Hobby builders from about ten years up want a robot that they can build themselves and then drive round the living room. The product is a brick-built humanoid robot on a mecanum base, sold as a radio-controlled construction kit. It must drive ahead, slide sideways and turn on the spot. The buyer poses arms and head by hand, and they must stay where they are put.

The buyer builds without tools, and everything must fit the bricks and beams already at home. What is electric arrives built and tested. The battery may be reached only with a tool, and whatever fastens its cover must stay with the cover. The robot is used indoors on hard floors and short carpet, in dry and damp rooms.

It is a middle-priced toy: cost counts, but a loose joint costs more in returns. The maker is a toy moulder. Its moulds can open sideways only along straight axes, and its assembly line works with hand screwdrivers and no adjustment. Handset and charging lead are supplied separately.

| Item | Target or limit |
|---|---|
| Volume | 30,000 kits a year |
| Height, arms hanging | 420 mm at most |
| Base, length x width over the wheels | 280 x 200 mm at most |
| Mass | 900 g at most |
| Load in a hand, arm straight out | 10 g |
| Ramp to climb without tipping | 10 degrees |
| Speed ahead | 0.4 m/s or more |
| Full turn on the spot | 3 s or less |
| Driving time | 20 min or more |
| Supply | 3.7 V, 6 W running |
| Clearance under the base | 10 mm or more |
| Charging | USB-C, 5 V |
| Building system | 8 mm pitch; pin holes 4.9 mm, counterbored 6.2 x 0.8; studs 4.8 x 1.7; cross axles 4.8; plates 3.2 and bricks 9.6 high |

**Design reasoning**

**What the floor asks of the drive**

I size everything at the 900 g limit. On a 10 degree ramp the weight pulls back with 0.9 x 9.81 x sin 10 = 1.5 N. I add 5% of the weight, 0.4 N, for rolling drag. That makes 2.0 N, or 0.5 N at each of four wheels.

With wheels of 34 mm radius, each needs 0.017 N m. A cheap brushed motor of size 130 gives 0.0007 N m at 0.36 A and runs at 11,000 rpm unloaded on 3.7 V. I assume that 55% of the torque survives the gears. The ramp then needs a ratio of at least 0.017 / (0.0007 x 0.55) = 44, and 0.4 m/s allows at most 98. I take 75.

Each wheel then has 0.0007 x 75 x 0.55 = 0.029 N m running, so the four push with 3.4 N. The unloaded speed is 147 rpm, or 0.52 m/s.

**Where the motors live**

A motor beside each wheel would save gears, but it needs four housings, and cables that the buyer must lead through the frame. I put all four motors, the board and the cell into one block, 136 x 63.8 mm, so no cable leaves it.

The wheels could sit straight on the block's outputs, 80 mm apart. The figure's posts stand 20 mm behind the middle, though. If the whole mass centre lay there, at half height (184 mm), the base would tip backwards at atan(20/184) = 6 degrees. So I set the wheels 176 mm apart. The same pessimistic sum now gives atan(68/184) = 20 degrees. Sideways, counting only to the wheels' inner faces, it gives atan(58/184) = 17 degrees.

Kit gears of 16, 20, 12 and 20 teeth bridge the distance between two rows of beams. The 20-tooth gears are nylon and the others acetal, so unlike plastics meet at every mesh in the rail. The gears are 7.5 mm wide between spacers of 7.8 mm, and still turn when a builder presses the rail shut.

**Which way the rollers slant**

Seen from above, the top rollers can form a diamond or an X. Both drive ahead and sideways, but only one spins well. A free roller passes force only along its pin, here 0.85 / cos 45 = 1.2 N.

- Diamond: the lever about the middle is (88 - 74) cos 45 = 9.9 mm, so four wheels give 0.048 N m.
- X: the lever is (88 + 74) cos 45 = 115 mm, which gives 0.55 N m.

The rollers' drag takes about 0.05 x 8.8 N x 0.115 m = 0.051 N m. At its running torque the diamond would stand still, so it is the X. Diagonal wheels are alike, and the kit has two hands of wheel plate.

Each wheel has seven rollers, 14 mm across at the crown. A soft TPE tyre is moulded over a PP core, which runs on a 2 mm steel pin. Two lobed ABS plates trap the pins. A hub and a spoked centre clamp the plates with two screws. Neighbouring rollers do not quite overlap, which leaves a ripple of about 0.2 mm.

**Sixty to one in a flat box**

The rail gears give 1.25 to 1, so the block must give 60. The stages are 9:30, 10:30 and 10:30 in module 0.5, then 10:20 in module 0.7 where the force is highest. With the motors limited to 0.0018 N m, a stalled output sees at most 0.0018 x 60 = 0.108 N m, or 15 N at its 7 mm pitch radius. On teeth 4.3 mm wide that is 15.4 / (4.3 x 0.7 x 0.32) = 16 MPa, which acetal carries, as it yields at about 65. A running wheel that is grabbed loads the teeth more. I estimate 43 MPa, still to be tested with many repeats. There is no slip clutch; if teeth fail, one must go in.

The four motors lie across the block between two PBT plates that hold them by their bearing bosses. Steel pins stand in the plates, the gears drop over them, and a cover closes each side. The unit is stacked along its shafts and screwed together on the bench, with nothing to adjust.

**Current, cell and leads**

Four motors at 0.36 A take 1.44 A, or 5.3 W. With the electronics I count 1.5 A. A 0.7 Ah lithium pouch cell lasts 0.7 / 1.5 h = 28 min. It lies in a pan under the belly, whose lowest face is 13.4 mm above the floor.

The bridges, not yet drawn on the board, are to limit each motor to 0.74 A. A resettable fuse on each can cuts off a locked motor, as it trips at 0.63 A once it is at 60 C. The board lies above the motors, with each motor's socket at its edge. The leads loop in trays over the gears, clear of the teeth, and are long enough to draw the plugs.

**A figure that holds its pose**

Servos would add mass, cables and cost to joints that are only set by hand. Friction pins serve as bearing and brake at once, and two pins lock a joint.

At the shoulder, 10 g on a 135 mm arm gives 0.013 N m. The arm itself, about 34 g acting half-way out, adds 0.023. I expect the shoulder to hold about 0.11 N m, to be tested. Its hole has no draft, so the pin grips along its whole length.

A pin is 4.96 mm in a 4.9 mm hole. The long leg of a 24 mm friction pin would fight any error in the hole pitch. It is therefore 4.8 mm and grips only on four ridges, where slots let it spring.

**Moulds**

At 30,000 kits, with dozens of pins in each, steel injection moulds pay, and many pieces taken by the dozen get 4 to 16 cavities. Beams, bricks and panels are ABS, or PC where they are clear; the kit's pins and axles are acetal. Holes in the sides of a piece are drawn by straight slides, so connectors have their arms in line. Plain beams are cored between the holes to keep the walls even. The block's case parts at the height of its outputs, so each half forms half of every bearing seat.

**Order of work**

At the factory the drive unit goes into the tub, then board, plugs and lid, then cell and pan. The whole drive can be run before the lid goes on. The buyer pins the inner rail beams to the block and adds spacers, gears and outer beams. Legs, torso, arms and head follow, and last the wheels, which come built from the factory, are pushed on until their hubs stop at the rails. For service, four screws free the lid and the figure lifts off with it. The cell needs only the pan's two screws.

**Check against the brief**

- Volume: planned with steel moulds of up to 16 cavities; their cycle times and the hours of hand assembly are still to be worked out.
- Height, arms hanging: met, 367 mm, or 388 mm with the cannon behind the head tipped up.
- Base: met. It is 246 mm from the front wheels to the rails' rear ends, and 182 mm over the wheel centres.
- Mass: I budget 680 g; adding up the groups comes nearer 780 g. Either is within 900 g; to be weighed.
- Load in a hand: at the shoulder 0.036 N m needed, about 0.11 expected. Shoulder, elbow and the single pins of forearm and hand are to be tested.
- Ramp: 3.4 N against 2.0 N, and no tipping below 17 degrees by the sums; the climb and the grip on the floor are to be tested.
- Speed: 0.52 m/s unloaded; to be tested under load.
- Full turn: 0.52 / 0.162 = 3.2 rad/s, so 2.0 s unloaded; to be tested under load.
- Driving time: met by the sum, 28 min.
- Supply: met by the sum, 3.7 V x 1.5 A = 5.6 W with the electronics.
- Clearance: met, 13.4 mm.
- Short carpet: on the level the wheels can push with over a third of the weight; the carpet's drag, above all sideways, is to be measured.
- Charging: the board has slots and the case an opening for a USB-C socket at the rear; charging itself is to be tested.
- Radio control: not shown. The receiver isn't in the model yet, and the controller's program must be written, with its stop when the signal is lost.
- Building system: holes, plates and bricks have the sizes asked; studs are 4.84 mm and axles 4.78 against 4.8. The fit with bricks from home is to be tried on the first shots.
- No tools for the buyer: met; every joint is pushed together.
- Battery cover: two screws, whose threads cannot fall back through a 1.9 mm hole. How the 2.2 mm thread first passes that hole without spoiling it is to be tested.
- Cost: not costed; moulds, bought parts and hand work are to be priced before release.

Weak spots that stay open:

- The grips are 0.02 to 0.06 mm, so the moulds must hold about 0.01. With a scatter of 0.1 some pins and studs would be loose.
- In damp air nylon gear covers would grow by 0.4 to 0.6 mm over the 80 mm between their bearing sleeves, whose seats have 0.1 of play. The covers would have to bend, and the outputs might bind. Covers and gear plates are therefore PBT, which I expect to grow by 0.1% at most, or 0.08 mm. Before release, a damp test must show that the outputs still turn freely.
- The gates of the hinge beam and the long slope lie close to neighbouring pieces. I will look at their scars on the first shots.
- Only the grip of cross holes keeps the wheels on. I expect 7 to 16 N, against 0.85 N sideways from the drive, but a tug by hand can exceed it. The pull-off force is to be measured; if wheels come loose, hub and axle need a catch.

design.py (build123d, millimetres) builds the pieces and their assembly, and ends with product, the parts list, where each made piece names the folder of its shop programs. Part 1 of 3:

FILE: design.py
"""Brick-built humanoid on a mecanum base: a radio-controlled construction kit.

The robot faces -x and its left side is -y. First come the sizes, then the moulded elements, the wheels and the
power block, then the building steps on the 8 mm grid, and last the assembly and the product.
"""

import functools
import math
from collections import defaultdict, namedtuple

from build123d import *


# ---------------------------------------------------------------- the building system
M = 8  # module: pitch of holes and studs
PLAY = 0.1  # each face stands back so far from the grid
DRAFT = 0.6
SLOPE = math.tan(math.radians(DRAFT))
BEAM_W, BEAM_H = 7.4, 7.8
HOLE = 4.9  # pin hole of the brick system; brick makers' tools hold such fits to 0.01
HOLE_MOUTH = 4.93  # of a pin hole that is drawn from one side: the pin is tight at both its ends
CBORE, CBORE_H = 6.2, 0.8
POCKET_W, POCKET_RING, POCKET_H = 5.3, 7.2, 3.4  # coring between a beam's holes
PIN_D, PIN_BORE = 4.96, 3.2  # friction pin: 0.06 tight in its hole
SHANK_D, RIDGE_D, RIDGE_ANGLE = 4.8, 1.6, 35  # a long pin's shank clears its holes, and is tight only on four ridges beside the slots
LIP_R, LIP_OFFSET, LIP_RAMP, LIP_NOSE, NOSE_D = 2.4, 0.36, 0.35, 0.5, 4.6  # lips: 35 degrees in, 45 degrees out
COLLAR_D = 5.9
SLOT_W, SLOT_L, SHANK_SLOT_L = 1, 5.5, 4  # let the lips, and a long pin's middle, spring in
AXLE_D, AXLE_RIB = 4.78, 1.84  # cross axle of the brick system
GATE_NOTCH = (15, 2, 0.6)  # for the gate's scar, in an axle's rib between its bearings: from the end, length, depth
SOCKET_D, SOCKET_RIB = 4.8, 1.82  # at its waist a cross hole is 0.02 tight on the ribs and clears their tips: 7 to 16 N push an axle through
NYLON_RIB = 1.8  # of a nylon gear's cross hole, as moulded: the gears are conditioned before packing, swell, and then grip like the others
SOCKET_GRIP = 7.3  # a blind socket has that size at this depth, just before the axle's end
SLEEVE_D = 7.2  # round a connector's socket
WINDOW_W, WINDOW_L = 5.7, 1.8  # where a pin's lips open inside a tube
STUD_D, STUD_H, STUD_BORE = 4.84, 1.7, 3  # stud of the brick system: 0.04 tight in its seat
SEAT, SEAT_H = 4.8, 2.15
TUBE_D, TUBE_BORE, POST_D = 6.5, 4.5, 3.2  # under a plate, between the seats
PLATE_H, BRICK_H = 3.2, 9.6
ROOF = 1.1  # of slopes and bricks
SLOPE_TOE = 2.7  # low end of a slope
SLOPES = {1: (2 * PLATE_H, 0.2), 2: (2 * PLATE_H, 0.9), 4: (BRICK_H, 1.5)}  # by length: height and bulge
DISH_D, DISH_H = 16, 4.4
BLADE_L, BLADE_POINT, BLADE_SEATS = 42, 12, 3
GRILLE_SLOT, GRILLE_PITCH = 1.5, 3.1

FAIRING_W, FAIRING_H, FAIRING_T = 3 * M, 2 * M, 1
FAIRING_FLAT, FAIRING_DROP, FAIRING_CREASE = 11.5, 9.5, 5  # flat band, fall of the sloped band, radius between them
FAIRING_FULL = 20  # length that keeps the full width
FAIRING_NOSE = (3, 5, 10, 16)  # set-back at the straight edge, offset of the tip, set-back and width at the shoulder
FAIRING_BOSS, FAIRING_SINK = 7.7, 5.8
FAIRING_VENT = 2  # through the skin, over the axle's socket
FAIRING_LUGS = {5: 2, 7: 3, 11: 5}  # holes along the straight edge, by length
APRON_W, APRON_T = 23.8, 1.4
APRON_BENDS = (3, 60, 6)  # radii in its front, from the top down
APRON_SIDE = [(-4.4, 7.5), (-8.5, 6.5), (-14.5, -8), (-19.5, -24), (-12, -33.5), (-9.5, -32), (-9.5, -8), (-4.4, -3)]  # about the lower axle
APRON_POCKET = [(-5.8, 9.4, 1), (-13.2, -8.5, 58.6), (-17.9, -23.7, 4.6), (-10.9, -32.6, 1), (-10.9, -7.4, 1), (-5.8, -2.4, 1)]  # corners and their radii

GEAR_MODULE, GEAR_BACKLASH = 1, 0.12
GEAR_W = 7.5  # narrower than the spacers, so that the gears run free in a rail that is pressed shut
GEAR_WEB, GEAR_RIM, GEAR_TIP_W, GEAR_24_W, GEAR_24_SPOKE = 1.3, 1.2, 3.6, 5.6, 4

# ---------------------------------------------------------------- wheels
WHEEL_R, WHEEL_W = 34, 32
WHEEL_X, WHEEL_Y = 11 * M, 74
ROLLERS, ROLLER_ANGLE = 7, 45
ROLLER_R = 27  # from the wheel's axis to a roller's
ROLLER_L, ROLLER_END_D, ROLLER_BORE, ROLLER_PLAY = 31, 10, 2.1, 0.3
TYRE_GAP = 0.8  # to the plates; the bore's play and the end float take 0.3 of it
TYRE_L = 30  # only the core's sleeve touches the plates
CORE_D, CORE_END_D = 10.6, 8.6
CORE_POCKET = (4, 7.1, 14.5)  # ring cored out of each end: inside, outside, depth
GROOVES, GROOVE_W, GROOVE_H, GROOVE_BREAK = 9, 1.3, 0.8, 2
ROLLER_PIN_D, ROLLER_PIN_L = 2, 36
PIN_GRIP, PIN_LEAD = 1.96, 0.7  # between the flats of a pin's pocket, and the funnel before them
PLATE_T = 2.1
LOBE = [(23.8, 2.6), (25.4, 7), (30, 7.2), (31.6, 10.8), (27.6, 17.4), (22, 18)]  # outline: radial, tangential
LOBE_ROUND, LOBE_VALLEY, LOBE_FOOT, LOBE_DRAFT = 2.5, 2, 8.4, 3
LOBE_FACET = [(30.5, 10), (13, 18.5), (27, 17.3)]  # crease from the tip to the root, and the facet's lowest corner
LOBE_FACET_DROP = 5.2
KEEL = (16, 24, 21)  # under a lobe: where it starts and is deepest, radially, and where it ends, tangentially
DRUM_D, DRUM_T, DRUM_DRAFT = 34, 1, 1
RIM_D, RIM_T, RIM_BORE = 40, 1.1, 30.4
KEY_W, KEY_H, KEY_PLAY = 2, 1, 0.15
SCAR_D, SCAR_H = 3, 0.6  # reliefs in a plate for the gates' scars on the other plate, the hub and the centre
HUB_FLOOR, HUB_WALL = 3.5, 1
HUB_NOSE = 1.9  # the boss stands proud: a wheel that is pushed home stops on it, with its plate clear of the rail
HUB_RIBS, HUB_RIB_H, HUB_RIB_TOE = 4, 6.5, 1  # height at the boss and at the wall
SPOKES, SPOKE_W, SPOKE_H = 10, 2.8, 2
BEAD_W, BEAD_L, BEAD_H = 1.6, 1.8, 2  # on the ring, between the spokes
CENTRE_D, CENTRE_BORE, CENTRE_TOP = 8.6, 5.2, 12.5
WHEEL_SCREW_R = 12.2
WHEEL_PHASE = {(-1, -1): 24, (1, -1): 54, (-1, 1): 31, (1, 1): 81}  # by end (+1 rear) and side (+1 right)

# ---------------------------------------------------------------- power block
BLOCK_L, BLOCK_W, WALL, BLOCK_CORNER = 136, 63.8, 1.2, 0.8
AXLE_Z = WHEEL_R
LOW_LUG_Z, OUTPUT_Z, UPPER_Z, LUG_Z = (AXLE_Z + k * M for k in (-1, 1, 2, 3))  # rows of holes; the outputs lie in the seam of the case
RAIL_TEETH = (20, 12, 20, 16)  # from the wheel's axle to the block's output; on the grid the last pair stands 0.11 close, within its backlash
OUTPUT_X = 5 * M
OUTPUT_TOOTH = {(-1, -1): 0, (1, -1): 2, (-1, 1): 2, (1, 1): 0}  # how many teeth each output's cross is turned on
FLOOR_Z, DECK_Z = 29.5, LUG_Z + M / 2
LOW_DECK_Z = DECK_Z - BRICK_H
DECK_X, SPINE_W, SPINE_X = 5 * M - PLAY, 4 * M - 2 * PLAY, -57
DECK_SEAM = (0.8, 0.3)  # groove across the low deck's front, in line with the spine
LUG_X = -8 * M
RAIL_PINS = (-8, -6, 6, 8)  # holes in the block's side, in modules
TOE_PINS, ANKLE_PINS = (-2, 0), (1.5, 3.5)
CATCH_T = 1.3  # inner plate that guides an axle in the front face
BELLY_X, BELLY_Z = 46, 22  # amidships the floor is lower
SCREW_D, SCREW_HEAD, SCREW_HEAD_H, PILOT, CLEARANCE, BOSS_D = 2.2, 4.2, 1.8, 1.7, 2.5, 4.8
SMALL_D, SMALL_L, SMALL_HEAD, SMALL_HEAD_H, SMALL_PILOT, SMALL_CLEARANCE, SMALL_BOSS = 1.7, 5, 3.2, 1.2, 1.4, 2, 3.8  # the small screws
CASE_SCREWS = [(x, y) for x in (-56, 56) for y in (-20.5, 20.5)]
WELL_D, WELL_BORE, WELL_FLOOR = 7.6, 4.9, 1.5
LEAD_IN = 0.3

# The drive unit inside the block. A track is where a wheel runs, measured from the block's middle;
# centres are 0.05 close, as under load the bores' play parts the gears again.
Mesh = namedtuple("Mesh", "module pinion wheel wheel_shift centres track")
MESHES = [Mesh(0.5, 9, 30, -0.4, 9.7, (15.1, 16.6)), Mesh(0.5, 10, 30, -0.4, 9.95, (17.4, 19.1)),
          Mesh(0.5, 10, 30, -0.4, 9.95, (19.6, 22.7)), Mesh(0.7, 10, 20, 0, 10.7, (23.5, 27.8))]  # from the motor on: 60 to 1
PINION_SHIFT, FINE_BACKLASH, FINE_DEDENDUM, ROOT_ROUND = 0.4, 0.14, 1.35, 0.4  # in modules
PINION_L, PINION_SPARE = 2, 0.3  # the motor's pinion leaves 0.6 for its gate's scar on either face; the others run so far past their tracks
WHEEL_WEB, WHEEL_RIM = 2, 1.2  # of the two wide wheels
GEAR_PIN_D, GEAR_PIN_L, GEAR_PIN_SEAT, GEAR_BORE, GEAR_HUB, GEAR_FLOAT = 2, 17, 1.8, 2.1, 3.9, 0.15
GEAR_PIN_GRIP, GEAR_PIN_PLAY = 0.02, 0.1  # of a pin in the plate, whose short seat lets it lean, and in the cover, which aligns it
GATE_AT, GATE_DIMPLE, GATE_SINK = 1.55, 1.4, 0.3  # keeps the gate's scar below a hub's thrust face
MOTOR_D, MOTOR_FLATS, MOTOR_L, MOTOR_CAP = 20.1, 15.1, 25, 5  # motor of size 130
MOTOR_BOSS, MOTOR_BOSS_H, MOTOR_SHAFT, MOTOR_SHAFT_L = 6.1, 1.6, 2, 4.2
MOTOR_TAB, MOTOR_TAB_AT, MOTOR_PITCH = (3, 0.4, 2), 3.5, 16.4  # terminals on the end cap; the motors stand side by side on edge
MOTOR_RPM, MOTOR_RATED, MOTOR_STALL = 11000, 0.0007, 0.0018  # unloaded at 3.7 V; N m at 0.36 A; stalled at the drivers' limit of 0.74 A
FUSE_D, FUSE_T, FUSE_AT, FUSE_WIRE, FUSE_PITCH, FUSE_LEG = 7.4, 2.6, 9, 0.5, 5.1, 8  # radial PTC on each can
EFFICIENCY = 0.55  # of seven plastic meshes and their bearings
GEAR_PINS_X = [MOTOR_PITCH + sum(mesh.centres for mesh in MESHES[1:k]) for k in (1, 2, 3)]  # the first lies amid an inner and an outer motor
GEAR_PIN_Z = OUTPUT_Z - math.sqrt(MESHES[-1].centres ** 2 - (OUTPUT_X - GEAR_PINS_X[-1]) ** 2)
MOTOR_Z = GEAR_PIN_Z + math.sqrt(MESHES[0].centres ** 2 - (MOTOR_PITCH / 2) ** 2)
JOURNAL_D, STUB_D, JOURNAL_PLAY, THRUST_D, SLEEVE_SEAT = 7, 3, 0.15, 8.6, 9.5  # bores of an output's two bearings, and the outer one's seat in the case
OUTPUT_SOCKET, OUTPUT_GRIP = 5.8, 5.2
OUTPUT_REACH = 0.75  # modules that an output axle goes into the block
PLATE_Y, COVER_Y, PLATE_RIM = (12.6, 14.8), (28.3, 30.4), 2.8  # faces of a gear plate and its cover, and their width round a hole
COVER_SCREWS = [(-27.5, 42.6), (0, GEAR_PIN_Z), (27.5, 42.6)]
COVER_PAD, SPIGOT = 1.4, 0.6  # height of the cover's pads, and how deep a boss stands in its seat
TIE_AT = (35.2, 39)  # each plate has a post that is screwed to the other
HOOD_X, HOOD_Z, HOOD_T, CHEEK_Y, UPSTAND_W = 31, 43.3, 1, 23.4, 3  # tray over the gears, in which the motors' leads lie
MOTOR_RIB_H = 3

BOARD_X, BOARD_W, BOARD_T, BOARD_Z = (-53.5, 66.2), 27.6, 1, 53.6  # lies over the motors, parts upward
BOARD_SCREWS = [(-49.5, -10), (55, 0)]
SOCKET_BODY, SOCKET_BACK, SOCKET_PITCH, SOCKET_HOLE = (5.9, 7.6, 4.8), 1.35, 2, 0.75  # JST PH, side entry; its back lies so far behind its posts
PLUG_NOSE, PLUG_GRIP = (4.7, 4.8, 3.3), (5.8, 2, 4.5)
SOCKET_Y = BOARD_W / 2 + SOCKET_BACK - SOCKET_BODY[1]  # the mouths are flush with the board's edges, each over its own motor
CELL_PADS, CELL_PAD_HOLE = [(41, -11.6), (41, -7)], 1.15  # plus and minus
USB_X, USB_Y, USB_H, USB_OPENING = 62.9, 7, 3.2, (12.6, 6.8)  # USB-C receptacle; the opening takes a plug's overmould
USB_LEGS, USB_SLOT = [(x, y) for x in (-3, 0.8) for y in (-4.32, 4.32)], (1.2, 0.6)
LAMPS_X, LAMP_D = (61, 64.6), 2  # link and charge
SWITCH_AT = (62.5, -7.5)
SWITCH_L, SWITCH_W, SWITCH_H, SWITCH_TRAVEL = 8.6, 4.4, 4.5, 2
SWITCH_LEVER = (2, 1.5, 4)
SWITCH_PINS, SWITCH_PEGS = (-2, 0, 2), (-4.1, 4.1)
WIRE_D, CELL_WIRE_D, WIRE_LOOP = 0.9, 1.3, 5.5  # a motor's leads loop once, so that the plug can be drawn

# The cell lies under the belly, in a screwed pan
CELL_L, CELL_W, CELL_T, CELL_X = 52, 30.5, 5.3, -16.1  # size 503050 with its protection board
CELL_PLAY, CELL_STOP, CELL_STOP_H, CLIP_T = 0.6, 1.6, 4.3, 1.4
PAD_T, BAY_H = 2.5, 7.1  # foam; the door squeezes it to 1.8
DOOR_L, DOOR_W, DOOR_WALL, DOOR_T, DOOR_EDGE, DOOR_RIB_H = 91.4, 34.4, 1.2, 1.5, 1.1, 1.5
DOOR_GATE_GAP = 8  # in the ribs beside the door, where its gate leaves a scar
DOOR_SCREWS = [(-49.5, 0), (49.5, 0)]
DOOR_SCREW_L, DOOR_THREAD_L, DOOR_NECK, KEEPER_D, KEEPER_T = 12, 5, 1.6, 1.9, 1.4  # a waisted screw; the door's narrow hole keeps its thread from falling out
EAR_H = BAY_H + DOOR_T - SCREW_HEAD_H
RCY_SOCKET, RCY_PLUG, RCY_L, RCY_PITCH, RCY_X = (17.5, 4, 6.6), (13.5, 2.6, 5.2), 23.6, 2.5, 15.6  # JST RCY pair, on edge, from RCY_X aft
CELL_LANE, LEAD_HOLE = 8, (38.6, 7.2, 4.6)  # where the leads run beside it; the hole up to the board: x, length, width

# ---------------------------------------------------------------- the figure's frames and its pose
LEG_AT = (2.5 * M, 5.5 * M, AXLE_Z)  # middle column of the right leg, at the rails' height
WAIST_AT = (2.5 * M, 0, AXLE_Z + 20 * M)  # lower pelvis bar, in the plane of the torso's posts
CHEST_LEAN = 2 * math.degrees(math.asin(1 / 12))  # a link of one module, six modules above the pivot
COLLAR_SWEEP = 15
ARM_POSE = {-1: dict(lift=14, twist=22, elbow=51, roll=-6, thumb=90), 1: dict(lift=10, twist=3, elbow=94, roll=22, thumb=-45)}  # left, right
HEAD_TURN, CANNON_TURN, CANNON_DIP = 30, 19, 4
KNEE_STRUT, FINGER_CURL = 30, 50
FIGURE_RANGES = {  # from the pose; at both ends two pieces meet. An arm that hangs meets its shoulder plate 54 degrees out
    "left shoulder swing": {"range": [-91, 124], "after": {"left elbow": -ARM_POSE[-1]["elbow"]}}, "right shoulder swing": {"range": [-91, 122]},
    "left shoulder lift": {"range": [-15.5, 72.5], "after": {"left shoulder swing": 60}},
    "right shoulder lift": {"range": [-11.5, 76.5], "after": {"right shoulder swing": 60}},
    "left elbow": {"range": [-154, 48.5]}, "right elbow": {"range": [-196, 9]}, "cannon tilt": {"range": [-34.5, 95]}}

X, Y, Z = Vector(1, 0, 0), Vector(0, 1, 0), Vector(0, 0, 1)
LEFT, RIGHT = -1, 1
ON_FLOOR = (Align.CENTER, Align.CENTER, Align.MIN)


# ================================================================ features that many pieces share
def level(z, way=1):
    """The sketch plane at height z, facing up or down."""
    return Plane((0, 0, z), x_dir=(1, 0, 0), z_dir=(0, 0, way))


def block(x0, x1, y0, y1, z0, z1, mode=Mode.ADD, corner=0.0):
    """A block that has its size at z0 and narrows by the draft toward z1."""
    way = 1 if z1 > z0 else -1
    with BuildPart() as body:
        with BuildSketch():
            with Locations(((x0 + x1) / 2, way * (y0 + y1) / 2)):
                RectangleRounded(abs(x1 - x0), abs(y1 - y0), corner) if corner > 0 else Rectangle(abs(x1 - x0), abs(y1 - y0))
        extrude(amount=abs(z1 - z0), taper=DRAFT)
    return add(level(z0, way).location * body.part, mode=mode)


def peg(x, y, d, z0, z1, mode=Mode.ADD):
    """A round boss or hole that has its size at z0 and narrows by the draft toward z1."""
    way = 1 if z1 > z0 else -1
    with BuildSketch(level(z0, way)) as foot:
        with Locations((x, way * y)):
            Circle(d / 2)
    return extrude(foot.sketch, abs(z1 - z0), taper=DRAFT, mode=mode)


def both_ways(sketch, height, mode=Mode.ADD):
    """Extrudes a sketch to both sides of the parting plane, with draft."""
    with BuildPart() as slab:
        extrude(sketch, height / 2, taper=DRAFT)
        mirror(about=Plane.XY)
    return add(slab.part, mode=mode)


def turned(points, axis=Axis.Z, mode=Mode.ADD):
    """Revolves a profile of (radius, height) about z, or of (length, radius) about x."""
    with BuildSketch(Plane.XZ if axis == Axis.Z else Plane.XY) as profile:
        Polygon(*points, align=None)
    return revolve(profile.sketch, axis, mode=mode)


def round_corners(wall, where=lambda edge: True):
    """Rounds the sharp inside corners of the piece so far with half its wall."""
    sides = defaultdict(list)
    for face in faces():
        for edge in face.edges():
            sides[edge].append(face.normal_at(edge @ 0.5))
    corners = [edge for edge, normals in sides.items() if normals[0].cross(normals[-1]).dot(edge % 0.5) < -0.5]
    fillet(list(filter(where, corners)), wall / 2)


@functools.cache
def pin_hole(hinge=False):
    """The room of a pin hole along z, with a counterbore at each end. One that serves as a hinge has no draft, and grips all along."""
    step, top = BEAM_H / 2 - CBORE_H, M / 2
    half = [(HOLE / 2 + (0 if hinge else step * SLOPE), step), (CBORE / 2, step), (CBORE / 2 + (top - step) * SLOPE, top), (0, top)]
    waist = [] if hinge else [(HOLE / 2, 0)]
    with BuildPart() as room:
        turned([*waist, *half, *[(r, -z) for r, z in reversed(half)]])
    return room.part


@functools.cache
def axle_socket(depth, grip=SOCKET_GRIP, width=SOCKET_RIB):
    """The room of a cross hole from its mouth at z = 0 up to depth; it narrows by the draft, and has its size at the depth grip."""
    arm, rib = SOCKET_D / 2 + grip * SLOPE, width / 2 + grip * SLOPE
    with BuildPart() as room:
        block(-arm, arm, -rib, rib, 0, depth)
        block(-rib, rib, -arm, arm, 0, depth)
    return room.part


@functools.cache
def axle_hole(width=SOCKET_RIB):
    """The room of a cross hole right through one module, along z."""
    with BuildPart() as room:
        with Locations((0, 0, -M / 2)):
            add(axle_socket(M / 2, M / 2, width))
        mirror(about=Plane.XY)
    return room.part


def cross_section():
    with BuildSketch(Plane.YZ) as section:
        Rectangle(M, AXLE_RIB)
        Rectangle(AXLE_RIB, M)
        Circle(AXLE_D / 2, mode=Mode.INTERSECT)
    return section.sketch


def tooth_outline(teeth, module, backlash, shift=0.0, dedendum=1.25, root_round=0.0):
    """Involute teeth of 20 degrees, one of them centred on +x. The lowest root_round modules of each gap are one arc."""
    pitch, pressure = module * teeth / 2, math.radians(20)
    base, tip, root = pitch * math.cos(pressure), pitch + module * (1 + shift), pitch - module * (dedendum - shift)
    if shift > 0:
        tip -= module / 10  # keeps a land on the tips of a small pinion
    thick = (module * (math.pi / 2 + 2 * shift * math.tan(pressure)) - backlash) / (2 * pitch)

    def involute(angle):
        return math.tan(angle) - angle

    def flank(r, k, side):
        angle = 2 * math.pi * k / teeth + side * (thick + involute(pressure) - involute(math.acos(min(base / r, 1))))
        return r * math.cos(angle), r * math.sin(angle)

    low = root + module * root_round
    foot = max(base, low)
    with BuildSketch() as outline:
        with BuildLine():
            for k in range(teeth):
                for side in (-1, 1):
                    ThreePointArc(flank(foot, k, side), flank((foot + tip) / 2, k, side), flank(tip, k, side))
                    if low < foot:
                        Line(flank(low, k, side), flank(foot, k, side))
                Line(flank(tip, k, -1), flank(tip, k, 1))
                gap = flank(low, k, 1), flank(low, k + 1, -1)
                ThreePointArc(gap[0], flank(root, k + 0.5, 0), gap[1]) if root_round else Line(*gap)
        make_face()
    return outline.sketch


# ================================================================ beams and connectors
@functools.cache
def beam_pocket():
    """The room that is cored out of both faces between two holes."""
    with BuildPart() as room:
        with BuildSketch(level(BEAM_H / 2, -1)):
            Rectangle(M - 1, POCKET_W)
            with GridLocations(M, M, 2, 1):
                Circle(POCKET_RING / 2, mode=Mode.SUBTRACT)
        extrude(amount=POCKET_H, taper=DRAFT)
        mirror(about=Plane.XY)
    return room.part


def beam(holes):
    """The first hole lies at the origin; the beam runs along x and its holes along z."""
    with BuildPart() as part:
        with BuildSketch() as outline:
            with Locations(((holes - 1) * M / 2, 0)):
                SlotCenterToCenter((holes - 1) * M, BEAM_W) if holes > 1 else Circle(BEAM_H / 2)
        both_ways(outline.sketch, BEAM_H)
        with Locations(*[(k * M, 0) for k in range(holes)]):
            add(pin_hole(), mode=Mode.SUBTRACT)
        if holes > 1:
            with Locations(*[((k + 0.5) * M, 0) for k in range(holes - 1)]):
                add(beam_pocket(), mode=Mode.SUBTRACT)
    return part.part


def cross_beam(holes):
    """A beam with holes in two directions. "z" and "y" are pin holes along that axis, "Z" and "Y" hinges, "+" is a cross hole along z."""
    length, half, ends_across = (len(holes) - 1) * M, BEAM_H / 2, holes[-1] in "yY"
    with BuildPart() as part:
        with BuildSketch() as outline:
            with Locations((length / 2, 0)):
                Rectangle(length + BEAM_W, BEAM_H)
            corners = outline.vertices().group_by(Axis.X)
            fillet(corners[0] + ([] if ends_across else corners[-1]), BEAM_W / 2 - PLAY)
        both_ways(outline.sketch, BEAM_H)
        if ends_across:  # an end is round about its own hole
            fillet(part.edges().filter_by(Axis.Y).filter_by(lambda e: e.center().X > length and abs(e.center().Z) > half / 2), BEAM_W / 2 - PLAY)
        for k, kind in enumerate(holes):
            with Locations(Location((k * M, 0, 0), (90 * (kind in "yY"), 0, 0))):
                add(axle_hole() if kind == "+" else pin_hole(hinge=kind.isupper()), mode=Mode.SUBTRACT)
    return part.part


ANGLE_BEAM_HOLES = [(k, 0) for k in range(5)] + [(0, 1), (0, 2)]


def make_angle_beam():
    with BuildPart() as part:
        with BuildSketch() as outline:
            with Locations((2 * M, 0)):
                SlotCenterToCenter(4 * M, BEAM_W)
            with Locations((0, M)):
                SlotCenterToCenter(2 * M, BEAM_W, rotation=90)
            fillet(outline.vertices().sort_by_distance((BEAM_W / 2, BEAM_W / 2))[0], PLAY * 3)
        both_ways(outline.sketch, BEAM_H)
        with Locations(*[(i * M, j * M) for i, j in ANGLE_BEAM_HOLES]):
            add(pin_hole(), mode=Mode.SUBTRACT)
        with Locations(*[((k + 0.5) * M, 0) for k in range(4)], *[Location((0, (k + 0.5) * M, 0), (0, 0, 90)) for k in range(2)]):
            add(beam_pocket(), mode=Mode.SUBTRACT)
    return part.part


def connector(hole, arms):
    """A hub with a hole along z, and a sleeve with an axle socket at each of the angles in arms."""
    end = 1.5 * M - PLAY
    with BuildPart() as part:
        with BuildSketch() as hub:
            Circle(BEAM_H / 2)
        both_ways(hub.sketch, BEAM_H)
        for angle in arms:
            with Locations(Rot(0, 0, angle) * Rot(0, 90, 0)):
                Cylinder(SLEEVE_D / 2, end, align=ON_FLOOR)
            with Locations(Rot(0, 0, angle) * Pos(end, 0, 0) * Rot(0, -90, 0)):
                add(axle_socket(M), mode=Mode.SUBTRACT)
        add(hole, mode=Mode.SUBTRACT)
    return part.part


def make_end_connector():
    return connector(pin_hole(hinge=True), [0])


def make_axle_connector():
    return connector(axle_hole(), [0])


def make_straight_connector():
    # Its arms are in line, as slides draw only along the mould's axes
    return connector(pin_hole(), [0, 180])


def pin_tube(modules, corner):
    """A tube along x that takes a pin in each end; the first module's middle is the origin."""
    start, end, middle = PLAY - M / 2, (modules - 0.5) * M - PLAY, M / 2
    with BuildPart() as part:
        with BuildSketch(Plane.YZ.offset(start)):
            RectangleRounded(BEAM_H, BEAM_H, corner) if corner else Circle(BEAM_H / 2)
        extrude(amount=end - start)
        mouth, deep = HOLE / 2 + M / 2 * SLOPE, HOLE / 2 + (end - middle - M / 2) * SLOPE
        turned([(start, 0), (start, CBORE / 2), (start + CBORE_H, CBORE / 2), (start + CBORE_H, mouth), (middle, HOLE / 2),
                (end - CBORE_H, deep), (end - CBORE_H, CBORE / 2), (end, CBORE / 2), (end, 0)], Axis.X, Mode.SUBTRACT)
        with Locations((middle, 0, 0)):
            Box(WINDOW_L, WINDOW_W, M + 1, mode=Mode.SUBTRACT)
    return part.part


def make_joiner():
    return pin_tube(2, 2)


def make_cannon_tube():
    return pin_tube(3, 0)


def bush(length):
    flange, waist = 1.2, BEAM_W / 2 - 0.3
    with BuildPart() as part:
        half = [(waist, length / 2 - flange - 0.3), (BEAM_W / 2, length / 2 - flange), (BEAM_W / 2, length / 2), (0, length / 2)]
        turned([(y, x) for x, y in half] + [(-y, x) for x, y in reversed(half)], Axis.X)
        with Locations(Rot(0, 90, 0)):
            add(axle_hole(), mode=Mode.SUBTRACT)
    return part.part


def make_bush():
    return bush(M - 2 * PLAY)


def make_half_bush():
    return bush(M / 2 - 2 * PLAY)


# ================================================================ pins and axles: along x, the collar at the origin
@functools.cache
def pin_leg(modules, ridged=False):
    """A slit, hollow leg with half a collar at its root. Its two lips are crescents, which vanish when the slit closes.
    A ridged one grips only where its halves spring, so that it gives to a hole that is a little off its pitch."""
    end, shank = modules * M - PLAY, (SHANK_D if ridged else PIN_D) / 2
    crest, foot, inside = end - LIP_NOSE, LIP_R - LIP_RAMP, LIP_R - LIP_RAMP - PLAY * 2
    with BuildPart() as lip:
        turned([(crest - LIP_RAMP, inside), (crest - LIP_RAMP, foot), (crest, LIP_R), (end, foot), (end, inside)], Axis.X)
    with BuildPart() as leg:
        turned([(0, 0), (end, 0), (end, NOSE_D / 2), (end - LIP_RAMP, shank), (CBORE_H, shank), (CBORE_H, COLLAR_D / 2), (0, COLLAR_D / 2)], Axis.X)
        if ridged:
            with BuildSketch(Plane.YZ.offset(CBORE_H)):
                for angle in (-RIDGE_ANGLE, RIDGE_ANGLE):
                    with PolarLocations((PIN_D - RIDGE_D) / 2, 2, angle):
                        Circle(RIDGE_D / 2)
            extrude(amount=crest - CBORE_H)
        with Locations((0, -LIP_OFFSET, 0), (0, LIP_OFFSET, 0)):
            add(lip.part)
        turned([(0, 0), (0, PIN_BORE / 2 - end * SLOPE), (end, PIN_BORE / 2), (end, 0)], Axis.X, Mode.SUBTRACT)
        with Locations((end, 0, 0)):
            Box(2 * SLOT_L, SLOT_W, M, mode=Mode.SUBTRACT)
        if modules > 1:
            with Locations((M / 2, 0, 0)):
                Box(SHANK_SLOT_L, SLOT_W, M, mode=Mode.SUBTRACT)
    return leg.part


def friction_pin(modules):
    with BuildPart() as part:
        add(pin_leg(modules, ridged=modules > 1))
        add(pin_leg(1), rotation=(0, 0, 180))
    return part.part


def make_pin():
    return friction_pin(1)


def make_long_pin():
    return friction_pin(2)


def stud_pin(modules):
    with BuildPart() as part:
        add(pin_leg(modules))
        bore = PIN_BORE / 2 - (modules * M - PLAY) * SLOPE
        turned([(0, bore), (0, STUD_D / 2), (-STUD_H, STUD_D / 2), (-STUD_H, bore - STUD_H * SLOPE)], Axis.X)
    return part.part


def make_stud_pin():
    return stud_pin(1)


def make_long_stud_pin():
    return stud_pin(2)


def axle_shank(length):
    """A cross axle from x = 0 to length, with a lead-in at each end."""
    with BuildPart() as shank:
        extrude(cross_section(), length)
        lead = 0.5
        turned([(0, 0), (0, AXLE_D / 2 - lead), (2 * lead, AXLE_D / 2 + lead), (length - 2 * lead, AXLE_D / 2 + lead), (length, AXLE_D / 2 - lead), (length, 0)], Axis.X, Mode.INTERSECT)
    return shank.part


def axle(modules):
    """The first module's middle is the origin."""
    with BuildPart() as part:
        with Locations((PLAY - M / 2, 0, 0)):
            add(axle_shank(modules * M - 2 * PLAY))
        at, length, depth = GATE_NOTCH
        with Locations((at - M / 2, -AXLE_D / 2, 0)):
            Box(length, 2 * depth, AXLE_D, mode=Mode.SUBTRACT)
    return part.part


def axle_pin(modules):
    with BuildPart() as part:
        with Locations((PLAY - modules * M, 0, 0)):
            add(axle_shank(modules * M + CBORE_H / 2))
        add(pin_leg(1))
    return part.part


def make_axle_pin():
    return axle_pin(1)


def make_long_axle_pin():
    return axle_pin(1.5)


def rooted_leg():
    """A leg whose collar runs on into a head."""
    with BuildPart() as leg:
        turned([(-3 * PLAY, 0), (-3 * PLAY, COLLAR_D / 2), (0, COLLAR_D / 2), (0, 0)], Axis.X)
        add(pin_leg(1))
    return leg.part


def make_eye_pin():
    """A pin with a pin hole across its head."""
    with BuildPart() as part:
        with BuildSketch() as head:
            with Locations((-M / 2, 0)):
                Rectangle(BEAM_H, BEAM_H)
            fillet(head.vertices().group_by(Axis.X)[0], BEAM_H / 2 - PLAY)
        both_ways(head.sketch, BEAM_H)
        add(rooted_leg())
        with Locations((-M / 2, 0, 0)):
            add(pin_hole(hinge=True), mode=Mode.SUBTRACT)
    return part.part


def make_twin_pin():
    """Two pins side by side on a head with one pin hole across its middle; the forearm hangs from it."""
    with BuildPart() as part:
        with BuildSketch() as head:
            with Locations((-M / 2, 0)):
                RectangleRounded(BEAM_H, M + BEAM_W, ROOF / 2)
        both_ways(head.sketch, BEAM_H)
        for y in (-1, 1):  # cored beside the hole
            for z in (-1, 1):
                block(-(M + POCKET_W) / 2, (POCKET_W - M) / 2, y * (CBORE / 2 + ROOF), y * ((M + BEAM_W) / 2 - ROOF), z * BEAM_H / 2, z * (BEAM_H / 2 - POCKET_H), Mode.SUBTRACT)
        round_corners(WALL)
        with Locations((0, -M / 2, 0), (0, M / 2, 0)):
            add(rooted_leg())
        with Locations((-M / 2, 0, 0)):
            add(pin_hole(hinge=True), mode=Mode.SUBTRACT)
    return part.part


# ================================================================ gears of the kit: about z, with a cross hole
def kit_gear(teeth, socket_rib=SOCKET_RIB):
    """A double-bevel gear: its teeth narrow toward the tips, and its faces are cored between hub and rim."""
    root, tip = GEAR_MODULE * (teeth / 2 - 1.25), GEAR_MODULE * (teeth / 2 + 1) + PLAY
    with BuildPart() as gear:
        extrude(tooth_outline(teeth, GEAR_MODULE, GEAR_BACKLASH), GEAR_W / 2, both=True)
        half = [(tip, GEAR_TIP_W / 2), (root - 0.3, GEAR_W / 2)]
        if root - GEAR_RIM > BEAM_W / 2 + 1:
            half += [(root - GEAR_RIM, GEAR_W / 2), (root - GEAR_RIM - PLAY, GEAR_WEB / 2), (BEAM_W / 2 + PLAY, GEAR_WEB / 2), (BEAM_W / 2, GEAR_W / 2)]
        half.append((0, GEAR_W / 2))
        turned(half + [(r, -z) for r, z in reversed(half)], mode=Mode.INTERSECT)
        add(axle_hole(socket_rib), mode=Mode.SUBTRACT)
    return gear.part


def make_gear_12():
    return kit_gear(12)


def make_gear_16():
    return kit_gear(16)


def make_gear_20():
    return kit_gear(20, NYLON_RIB)


def make_gear_24():
    """A spur gear with four pin holes round its cross hole; their bosses carry the rim, and between them it is open."""
    rim = GEAR_MODULE * (12 - 1.25) - GEAR_RIM
    with BuildPart() as gear:
        extrude(tooth_outline(24, GEAR_MODULE, GEAR_BACKLASH), GEAR_24_W / 2, both=True)
        for way in (-1, 1):
            peg(0, 0, 2 * rim, way * GEAR_24_W / 2, 0, Mode.SUBTRACT)
        with BuildSketch() as spokes:
            for angle in (-45, 45):
                Rectangle(2 * rim + PLAY, GEAR_24_SPOKE, rotation=angle)
        both_ways(spokes.sketch, GEAR_24_W)
        with BuildSketch() as bosses:
            with GridLocations(M, M, 2, 2):
                Circle(BEAM_W / 2 - PLAY)
            Circle(M / 2 - PLAY * 4)
        extrude(bosses.sketch, BEAM_H / 2, both=True)
        with GridLocations(M, M, 2, 2):
            add(pin_hole(), mode=Mode.SUBTRACT)
        add(axle_hole(NYLON_RIB), mode=Mode.SUBTRACT)
    return gear.part


# ================================================================ fairings
def fairing_cover(sink, hand=1, reach=0.0):
    """All that lies under the fairing's outer face, or sink below that face: a long prism along x."""
    fall = math.atan2(FAIRING_DROP, FAIRING_W - FAIRING_FLAT)
    crease, far, top = FAIRING_FLAT - sink * math.tan(fall / 2), FAIRING_W + M + reach, -PLAY - sink
    with BuildPart() as cover:
        with BuildSketch(Plane.YZ.offset(-M - reach)) as section:
            Polygon((-hand * (M + reach), top), (hand * crease, top), (hand * far, top - (far - crease) * math.tan(fall)),
                    (hand * far, -8 * M), (-hand * (M + reach), -8 * M), align=None)
            fillet(section.vertices().sort_by_distance((hand * crease, top))[0], FAIRING_CREASE - sink)
        extrude(amount=13 * M + 2 * reach, dir=(1, 0, 0))
    return cover.part


def fairing(modules, hand):
    """A tapered, creased panel. Its wide end is x = 0, its straight edge y = 0 and its flat band z = 0; hand -1 is the mirror image."""
    length, (heel, tip, shoulder, width), edge = modules * M - PLAY, FAIRING_NOSE, 2 * PLAY
    lugs = [(2.5 + k) * M for k in range(FAIRING_LUGS[modules])]
    with BuildPart() as part:
        with BuildSketch(level(-FAIRING_H)) as outline:
            Polygon((edge, edge), (length - heel, edge), (length, tip), (length - shoulder, width), (FAIRING_FULL, FAIRING_W - edge), (edge, FAIRING_W - edge), align=None)
            fillet(outline.vertices(), 1.2)
        extrude(amount=FAIRING_H)
        add(fairing_cover(FAIRING_T), mode=Mode.SUBTRACT)
        block(lugs[0] - BEAM_W / 2, lugs[-1] + BEAM_W / 2, edge + PLAY / 2, M - PLAY - CBORE_H, -FAIRING_T / 2, -BEAM_H)
        peg(1.5 * M, M / 2 + PLAY, FAIRING_BOSS - PLAY, -FAIRING_T / 2, PLAY - FAIRING_H)
        peg(1.5 * M, 2.5 * M - 2 * PLAY, FAIRING_BOSS + 2 * PLAY, -FAIRING_T, PLAY - FAIRING_H)
        add(fairing_cover(0), mode=Mode.INTERSECT)
        with Locations((1.5 * M, M / 2, PLAY - FAIRING_H)):  # socket under the flat band
            add(axle_socket(FAIRING_H - 2 * PLAY - FAIRING_T), mode=Mode.SUBTRACT)
        with Locations((1.5 * M, M / 2, 0)):
            Cylinder(FAIRING_VENT / 2, 3 * FAIRING_T, mode=Mode.SUBTRACT)
        with Locations((1.5 * M, 2.5 * M, M / 2 - FAIRING_H)):
            add(sunk_pin_hole(), mode=Mode.SUBTRACT)
        with Locations(*[Location((x, 0, -M / 2), (-90, 0, 0)) for x in lugs]):
            add(wall_hole(), mode=Mode.SUBTRACT)
        if hand < 0:
            mirror(about=Plane.XZ, mode=Mode.REPLACE)
    return part.part


@functools.cache
def sunk_pin_hole():
    """The room of a pin hole whose upper counterbore runs on through a fairing's skin."""
    step, mouth = BEAM_H / 2 - CBORE_H, HOLE / 2 + (BEAM_H / 2 - CBORE_H) * SLOPE
    with BuildPart() as room:
        turned([(0, -M / 2), (FAIRING_SINK / 2 + PLAY / 2, -M / 2), (FAIRING_SINK / 2, -step), (mouth, -step), (HOLE / 2, 0), (mouth, step),
                (FAIRING_SINK / 2, step), (FAIRING_SINK / 2 + M * SLOPE, step + M), (0, step + M)])
    return room.part


@functools.cache
def wall_hole():
    """The room of a pin hole that one slide forms from its mouth at z = 0; the lips open behind the wall."""
    step = PLAY + CBORE_H
    with BuildPart() as room:
        turned([(0, 0), (CBORE / 2 + step * SLOPE, 0), (CBORE / 2, step), (HOLE_MOUTH / 2, step), (HOLE / 2, M - step), (HOLE / 2, M), (0, M)])
    return room.part


def make_apron():
    """The bent panel that hangs from the belt. Its section lies in the xy plane; the lower of its two axles is the z axis."""
    with BuildPart() as apron:
        with BuildSketch() as section:
            Polygon(*APRON_SIDE, align=None)
            for bend, radius in zip(APRON_SIDE[1:], APRON_BENDS):
                fillet(section.vertices().sort_by_distance(bend)[0], radius)
        extrude(amount=APRON_W / 2, taper=DRAFT)
        with BuildPart(mode=Mode.PRIVATE) as pocket:  # one in each side leaves a web in the middle
            with BuildSketch() as mouth:
                Polygon(*[(x, y) for x, y, _ in APRON_POCKET], align=None)
                for x, y, radius in APRON_POCKET:
                    fillet(mouth.vertices().sort_by_distance((x, y))[0], radius)
            extrude(amount=(APRON_W - APRON_T) / 2, taper=DRAFT)
        add(mirror(pocket.part, level(APRON_W / 4), mode=Mode.PRIVATE), mode=Mode.SUBTRACT)
        with BuildSketch():
            with Locations((0, M / 2)):
                SlotCenterToCenter(M, BEAM_W, rotation=90)
        extrude(amount=BEAM_H / 2, taper=DRAFT)
        block(-BEAM_W / 2 - APRON_T, -BEAM_W / 2 + APRON_T / 2, -M / 4, 0.75 * M, 0, BEAM_H / 2)
        round_corners(APRON_T, lambda edge: edge.center().X < -BEAM_W / 2)
        mirror(about=Plane.XY)
        with Locations((0, 0), (0, M)):
            add(axle_hole(), mode=Mode.SUBTRACT)
    return apron.part


# ================================================================ studded pieces: centred on z, the length along x
def grid(length, width):
    """The middles of the modules of a studded piece, in modules."""
    return [(i - (length - 1) / 2, j - (width - 1) / 2) for i in range(length) for j in range(width)]


def seats(length, width, depth=SEAT_H):
    """The room under a studded piece, with the tubes or posts that grip the studs."""
    half_l, half_w = ((length - 1) * M + SEAT) / 2, ((width - 1) * M + SEAT) / 2
    with BuildPart() as room:
        block(-half_l, half_l, -half_w, half_w, 0, depth)
        spare = 2 * (depth - STUD_H) * SLOPE
        for i, j in grid(length - 1, max(width - 1, 1)):
            peg(i * M, j * M, (TUBE_D if width > 1 else POST_D) + spare, depth, 0, Mode.SUBTRACT)
            if width > 1:
                peg(i * M, j * M, TUBE_BORE, 0, depth)
    return room.part


def studs(places, z):
    with Locations(*[(i * M, j * M, z) for i, j in places]):
        Cylinder(STUD_D / 2, STUD_H, align=ON_FLOOR)


def slab(length, width, height):
    block(PLAY - length * M / 2, length * M / 2 - PLAY, PLAY - width * M / 2, width * M / 2 - PLAY, 0, height)


def plate(length, width, places=None):
    with BuildPart() as part:
        slab(length, width, PLATE_H)
        add(seats(length, width), mode=Mode.SUBTRACT)
        studs(places or grid(length, width), PLATE_H)
    return part.part


def tile(length, width):
    with BuildPart() as part:
        slab(length, width, PLATE_H)
        chamfer(part.faces().sort_by(Axis.Z)[-1].edges(), 2 * PLAY)
        add(seats(length, width), mode=Mode.SUBTRACT)
    return part.part


def make_jumper_plate():
    return plate(2, 2, [(0, 0)])


def make_grille():
    with BuildPart() as part:
        add(tile(2, 1))
        with Locations((0, -GRILLE_PITCH / 2, SEAT_H), (0, GRILLE_PITCH / 2, SEAT_H)):
            Box(2 * M, GRILLE_SLOT, PLATE_H, align=ON_FLOOR, mode=Mode.SUBTRACT)
    return part.part


def bow(length, sink):
    """All that lies under a slope's face, or sink below it; the face rises toward +x."""
    half, (height, bulge) = length * M / 2, SLOPES[length]
    with BuildPart() as under:
        with BuildSketch(Plane.XZ):
            with BuildLine():
                ends = (-half, SLOPE_TOE - sink), (half, height - sink)
                ThreePointArc(ends[0], (0, (SLOPE_TOE + height) / 2 + bulge - sink), ends[1])
                Polyline(ends[1], (half, -1), (-half, -1), ends[0])
            make_face()
        extrude(amount=2 * M, both=True)
    return under.part


def curved_slope(length, width):
    with BuildPart() as room:
        add(seats(length, width, SLOPES[length][0]))
        add(bow(length, ROOF), mode=Mode.INTERSECT)
    with BuildPart() as part:
        slab(length, width, SLOPES[length][0] + 1)
        add(bow(length, 0), mode=Mode.INTERSECT)
        add(room.part, mode=Mode.SUBTRACT)
        if width > 1:
            round_corners(ROOF)
    return part.part


def make_slope_1x1():
    return curved_slope(1, 1)


def make_slope_1x2():
    return curved_slope(2, 1)


def make_slope_2x2():
    return curved_slope(2, 2)


def make_slope_2x4():
    return curved_slope(4, 2)


def make_blade():
    """A long tile that ends in a point toward +x; its seats are centred on the origin."""
    heel, half = PLAY - BLADE_SEATS * M / 2, M - PLAY
    tip = heel + BLADE_L
    with BuildPart() as blade:
        with BuildSketch():
            Polygon((heel, -half), (tip - BLADE_POINT, -half), (tip, -3), (tip, 1), (tip - BLADE_POINT, half), (heel, half), align=None)
        extrude(amount=PLATE_H, taper=DRAFT)
        chamfer(blade.faces().sort_by(Axis.Z)[-1].edges(), 2 * PLAY)
        add(seats(BLADE_SEATS, 2), mode=Mode.SUBTRACT)
        with BuildSketch():  # hollow under the point
            Polygon((-heel, -SEAT / 2 - M / 2), (tip - BLADE_POINT, -SEAT / 2 - M / 2), (tip - 3, -2), (tip - 3, 0), (tip - BLADE_POINT - 1, SEAT / 2 + M / 2), (-heel, SEAT / 2 + M / 2), align=None)
        extrude(amount=SEAT_H, mode=Mode.SUBTRACT)
    return blade.part


def holed_brick(holes):
    """A brick of 1 x 2 with pin holes along y, at these places in modules."""
    with BuildPart() as brick:
        slab(2, 1, BRICK_H)
        add(seats(2, 1), mode=Mode.SUBTRACT)
        if len(holes) == 1:  # cored beside the hole
            for way in (-1, 1):
                block(way * (HOLE / 2 + ROOF), way * (M + SEAT) / 2 - way * PLAY, PLAY - SEAT / 2, SEAT / 2 - PLAY, SEAT_H, BRICK_H - ROOF, Mode.SUBTRACT)
        with Locations(*[Location((i * M, 0, BRICK_H - M / 2), (90, 0, 0)) for i in holes]):
            add(pin_hole(), mode=Mode.SUBTRACT)
        studs(grid(2, 1), BRICK_H)
    return brick.part


def make_one_hole_brick():
    return holed_brick([0])


def make_two_hole_brick():
    return holed_brick([-0.5, 0.5])


def make_neck_socket():
    """A brick of 2 x 2, one module high, with an upright pin hole in its middle."""
    with BuildPart() as brick:
        slab(2, 2, M - PLAY)
        half = (M + SEAT) / 2
        block(-half, half, -half, half, 0, M - 2 * PLAY - ROOF, Mode.SUBTRACT)
        peg(0, 0, BEAM_H, M - ROOF, CBORE_H + PLAY)
        for i, j in grid(2, 2):
            peg(i * M, j * M, SEAT, 0, SEAT_H, Mode.SUBTRACT)
        with Locations(Location((0, 0, M), (180, 0, 0))):
            add(wall_hole(), mode=Mode.SUBTRACT)
    return brick.part


def make_neck_plate():
    """A plate of 2 x 2 with a friction pin under its middle."""
    with BuildPart() as part:
        slab(2, 2, PLATE_H)
        studs(grid(2, 2), PLATE_H)
        add(pin_leg(1), rotation=(0, 90, 0))
    return part.part


def make_dish():
    """The clear chest disc: a shallow dome with a hollow stud, on one seat."""
    with BuildPart() as dish:
        with BuildSketch(Plane.XZ):
            with BuildLine():
                ThreePointArc((DISH_D / 2, 1), (DISH_D / 3, PLATE_H - 0.7), (STUD_D / 2, PLATE_H))
                Polyline((STUD_D / 2, PLATE_H), (STUD_D / 2, DISH_H), (STUD_BORE / 2, DISH_H), (STUD_BORE / 2, PLATE_H), (0, PLATE_H), (0, SEAT_H),
                         (SEAT / 2, SEAT_H), (SEAT / 2, 0), (BEAM_W / 2, 0), (BEAM_W / 2, 1.7), (DISH_D / 2 - 1.3, 0), (DISH_D / 2, 0), (DISH_D / 2, 1))
            make_face()
        revolve(axis=Axis.Z)
    return dish.part


# ================================================================ the sizes in which the kit has each family
def make_beam_1():
    return beam(1)


def make_beam_2():
    return beam(2)


def make_beam_3():
    return beam(3)


def make_beam_4():
    return beam(4)


def make_beam_5():
    return beam(5)


def make_beam_7():
    return beam(7)


def make_beam_8():
    return beam(8)


def make_beam_9():
    return beam(9)


def make_beam_10():
    return beam(10)


def make_beam_11():
    return beam(11)


def make_beam_12():
    return beam(12)


def make_beam_13():
    return beam(13)


def make_beam_14():
    return beam(14)


def make_beam_15():
    return beam(15)


def make_cross_beam_3():
    return cross_beam("zYz")


def make_cross_beam_5():
    return cross_beam("zyzyz")


def make_cross_beam_6():
    return cross_beam("zyzyzy")

def make_cross_beam_7():
    return cross_beam("zyzyzyz")


def make_cross_beam_9():
    return cross_beam("zyzyzyzyz")


def make_hinge_beam():
    return cross_beam("Zyzy+")


def make_cross_block():
    return cross_beam("+yY")


def make_axle_3():
    return axle(3)


def make_axle_4():
    return axle(4)


def make_axle_6():
    return axle(6)


def make_fairing_5a():
    return fairing(5, 1)


def make_fairing_5b():
    return fairing(5, -1)


def make_fairing_7a():
    return fairing(7, 1)


def make_fairing_7b():
    return fairing(7, -1)


def make_fairing_11a():
    return fairing(11, 1)


def make_fairing_11b():
    return fairing(11, -1)


def make_plate_1x2():
    return plate(2, 1)


def make_plate_1x4():
    return plate(4, 1)


def make_plate_2x2():
    return plate(2, 2)


def make_plate_2x4():
    return plate(4, 2)


def make_plate_2x5():
    return plate(5, 2)


def make_plate_2x8():
    return plate(8, 2)


def make_tile_1x2():
    return tile(2, 1)


def make_tile_1x3():
    return tile(3, 1)


def make_tile_1x4():
    return tile(4, 1)


def make_tile_2x3():
    return tile(3, 2)


def make_tile_2x4():
    return tile(4, 2)


# ================================================================ mecanum wheel: about z, which points outward; hand 1 or -1
def roller_frame(k, hand):
    """The middle of roller k, with z along its pin."""
    return Rot(0, 0, 360 * k / ROLLERS) * Pos(ROLLER_R, 0, 0) * Rot(-hand * ROLLER_ANGLE, 0, 0)


def barrel(crown, end, length):
    """The outline of a barrel with these diameters, as a face beside the z axis."""
    with BuildSketch(Plane.XZ) as outline:
        with BuildLine():
            tips = (end / 2, -length / 2), (end / 2, length / 2)
            ThreePointArc(tips[0], (crown / 2, 0), tips[1])
            Polyline(tips[1], (0, length / 2), (0, -length / 2), tips[0])
        make_face()
    return outline.sketch


def roller_room(spare=0.0):
    """The room of a roller, whose outline follows the wheel's circle; spare widens it all round."""
    gap, end_play = TYRE_GAP + spare, ROLLER_PLAY - PLAY / 2 + spare
    with BuildPart() as room:
        revolve(barrel(2 * (WHEEL_R - ROLLER_R + gap), ROLLER_END_D + 2 * gap, ROLLER_L + 2 * end_play), Axis.Z)
    return room.part


def make_roller_core():
    """It runs greased on the steel pin, and carries the tyre out to its ends."""
    half, (inside, outside, depth) = TYRE_L / 2, CORE_POCKET
    with BuildPart() as core:
        revolve(barrel(CORE_D, CORE_END_D, TYRE_L), Axis.Z)
        for way in (-1, 1):
            ring = [(0, half), (outside / 2, half), (outside / 2 - depth * SLOPE, half - depth), (0, half - depth)]
            turned([(r, way * z) for r, z in ring], mode=Mode.SUBTRACT)
            peg(0, 0, inside + 2 * depth * SLOPE, way * (half - depth), way * ROLLER_L / 2)
            peg(0, 0, ROLLER_BORE + ROLLER_L * SLOPE, way * ROLLER_L / 2, 0, Mode.SUBTRACT)
    return core.part


def make_roller():
    """The tyre, moulded over the core."""
    half, crown = TYRE_L / 2, WHEEL_R - ROLLER_R
    with BuildPart() as roller:
        revolve(barrel(2 * crown, ROLLER_END_D + 2 * PLAY, TYRE_L), Axis.Z)
        with BuildSketch(Plane.XZ) as groove:
            Polygon((crown - GROOVE_H, GROOVE_BREAK / 2), (crown - GROOVE_H - 0.4, half / 2), (ROLLER_END_D / 2 + 0.3, half - 2), (M + 1, half - 2), (M + 1, GROOVE_BREAK / 2), align=None)
            mirror(about=Plane.XZ)
        cutter = extrude(groove.sketch, GROOVE_W / 2, both=True, mode=Mode.PRIVATE)
        with PolarLocations(0, GROOVES):
            add(cutter, mode=Mode.SUBTRACT)
        revolve(barrel(CORE_D, CORE_END_D, TYRE_L), Axis.Z, mode=Mode.SUBTRACT)
    return roller.part


def keel(rise=0.0):
    """The ridge under the first lobe. Its front face is square to the roller's pin; its end leans, as the mould's halves shut on it."""
    start, deepest, end = KEEL
    face = (ROLLER_L / 2 + ROLLER_PLAY) / math.sin(math.radians(ROLLER_ANGLE))  # tangential plus axial place of that face
    with BuildPart() as ridge:
        for z, r, tip, back in ((LOBE_FOOT, deepest, WHEEL_R + 1, end - 1), (WHEEL_W / 2 - PLATE_T, start, WHEEL_R + 2, end)):
            with BuildSketch(level(z + rise)):
                Polygon((r, face - z), (tip, face - z), (tip, back), (r, back), align=None)
        loft(ruled=True)
    return ridge.part


def under_plate(rise=0.0):
    """All that lies under the lobed plate, on the rollers' side; rise lifts it."""
    with BuildPart() as room:
        with Locations((0, 0, WHEEL_W / 2 - PLATE_T + rise)):
            Box(4 * WHEEL_R, 4 * WHEEL_R, 3 * WHEEL_W, align=(Align.CENTER, Align.CENTER, Align.MAX))
        with PolarLocations(0, ROLLERS):
            add(keel(rise), mode=Mode.SUBTRACT)
    return room.part


def lobed_outline(shrink):
    with BuildSketch() as outline:
        Polygon(*[Vector(r, t).rotate(Axis.Z, 360 * k / ROLLERS) for k in range(ROLLERS) for r, t in LOBE], align=None)
        if shrink:
            offset(amount=-shrink, kind=Kind.INTERSECTION)
        fillet(outline.vertices().filter_by(lambda v: math.hypot(v.X, v.Y) > ROLLER_R + 3), LOBE_ROUND - shrink)
        fillet(outline.vertices().filter_by(lambda v: math.hypot(v.X, v.Y) < ROLLER_R), LOBE_VALLEY + shrink)
    return outline.sketch


def pin_pocket(spare=0.0):
    """The room of a pin's end in the first lobe, swept toward the wheel's middle: a funnel leads it between two flats that grip."""
    radius, end = ROLLER_PIN_D / 2 + PLAY / 4 + spare, ROLLER_PIN_L / 2 + PLAY + spare
    near, high, far = (Vector(p).rotate(Axis.Z, ROLLER_ANGLE) for p in ((ROLLER_L / 2 - 2, radius), (end, radius), (end, PLAY / 4 - radius)))
    mouth, flat = ROLLER_L / 2 + ROLLER_PLAY - PLAY + spare, PIN_GRIP / 2 + spare
    with BuildPart() as pocket:
        with BuildSketch(Plane.YZ.offset(ROLLER_R)):
            Polygon(near, high, far, (far.X + PLAY, LOBE_FOOT - 1), (near.X, LOBE_FOOT - 1), align=None)
        extrude(amount=2 * radius, both=True)
        with BuildSketch(Plane(roller_frame(0, 1) * Plane.XZ.location)):
            half = [(flat + PIN_LEAD + PLAY, 0), (flat + PIN_LEAD + PLAY, mouth), (flat, mouth + PIN_LEAD + PLAY), (flat, ROLLER_PIN_L)]
            Polygon(*half, *[(-r, s) for r, s in reversed(half)], align=None)
        extrude(amount=M, both=True, mode=Mode.INTERSECT)
    return pocket.part


def keyway(wall=0.0):
    """The groove in a plate's drum for the hub's key, or with a wall the rib that closes it."""
    half = KEY_W / 2 + PLAY + KEY_PLAY + wall
    with BuildPart() as groove:
        block(DRUM_D / 2 - 1, DRUM_D / 2 + KEY_H + KEY_PLAY + wall, -half, half, WHEEL_W / 2, 0)
    return groove.part


def scar_relief(spare=0.0):
    """It lies across the drum from the gate, where the other plate's gate comes to stand."""
    with BuildPart() as relief:
        with Locations((0, -(DRUM_D + DRUM_T) / 2)):
            Cone(SCAR_D / 2 + LEAD_IN + spare, SCAR_D / 2 + spare, SCAR_H + spare, align=ON_FLOOR)
    return relief.part


def wheel_plate(hand):
    """Half of the roller cage. Two alike stand back to back; each lobe has a pocket for the end of a roller's pin."""
    top, under = WHEEL_W / 2, WHEEL_W / 2 - PLATE_T
    crease_tip, crease_root, corner = (Vector(r, t, top - drop) for (r, t), drop in zip(LOBE_FACET, (0, 0, LOBE_FACET_DROP)))
    with BuildPart() as facet:
        with Locations(Plane(corner, z_dir=(corner - crease_tip).cross(crease_root - crease_tip))):
            Box(4 * WHEEL_R, 4 * WHEEL_R, M, align=ON_FLOOR)
        block(crease_root.X, WHEEL_R + 1, 0, KEEL[2], top + 1, LOBE_FOOT - 1, Mode.INTERSECT)
    with BuildPart() as plate_:
        taper = (top - LOBE_FOOT + 1) * math.tan(math.radians(LOBE_DRAFT))
        loft([Pos(0, 0, LOBE_FOOT - 1) * lobed_outline(0), Pos(0, 0, top) * lobed_outline(taper)], ruled=True)
        add(under_plate(), mode=Mode.SUBTRACT)
        with PolarLocations(0, ROLLERS):
            add([facet.part, pin_pocket()], mode=Mode.SUBTRACT)
        with Locations(*[roller_frame(k, 1) for k in range(ROLLERS)]):
            add(roller_room(), mode=Mode.SUBTRACT)
        flare = top * math.tan(math.radians(DRUM_DRAFT))
        turned([(0, 0), (DRUM_D / 2 + DRUM_T, 0), (DRUM_D / 2 + DRUM_T + flare, under + PLAY), (0, under + PLAY)])
        add(keyway(DRUM_T))
        turned([(0, 0), (DRUM_D / 2, 0), (DRUM_D / 2 + flare, top - RIM_T - LEAD_IN), (DRUM_D / 2 + flare + LEAD_IN, top - RIM_T), (0, top - RIM_T)], mode=Mode.SUBTRACT)
        peg(0, 0, RIM_D + 2 * PLAY, top, top - RIM_T, Mode.SUBTRACT)
        block(-RIM_D / 2 - SCAR_H, RIM_D / 2 + SCAR_H, -SCAR_D / 2, SCAR_D / 2, top, top - RIM_T, Mode.SUBTRACT, corner=SCAR_H / 2)
        add([keyway(), scar_relief()], mode=Mode.SUBTRACT)
        if hand < 0:
            mirror(about=Plane.XZ, mode=Mode.REPLACE)
    return plate_.part


def make_wheel_plate_a():
    return wheel_plate(1)


def make_wheel_plate_b():
    return wheel_plate(-1)
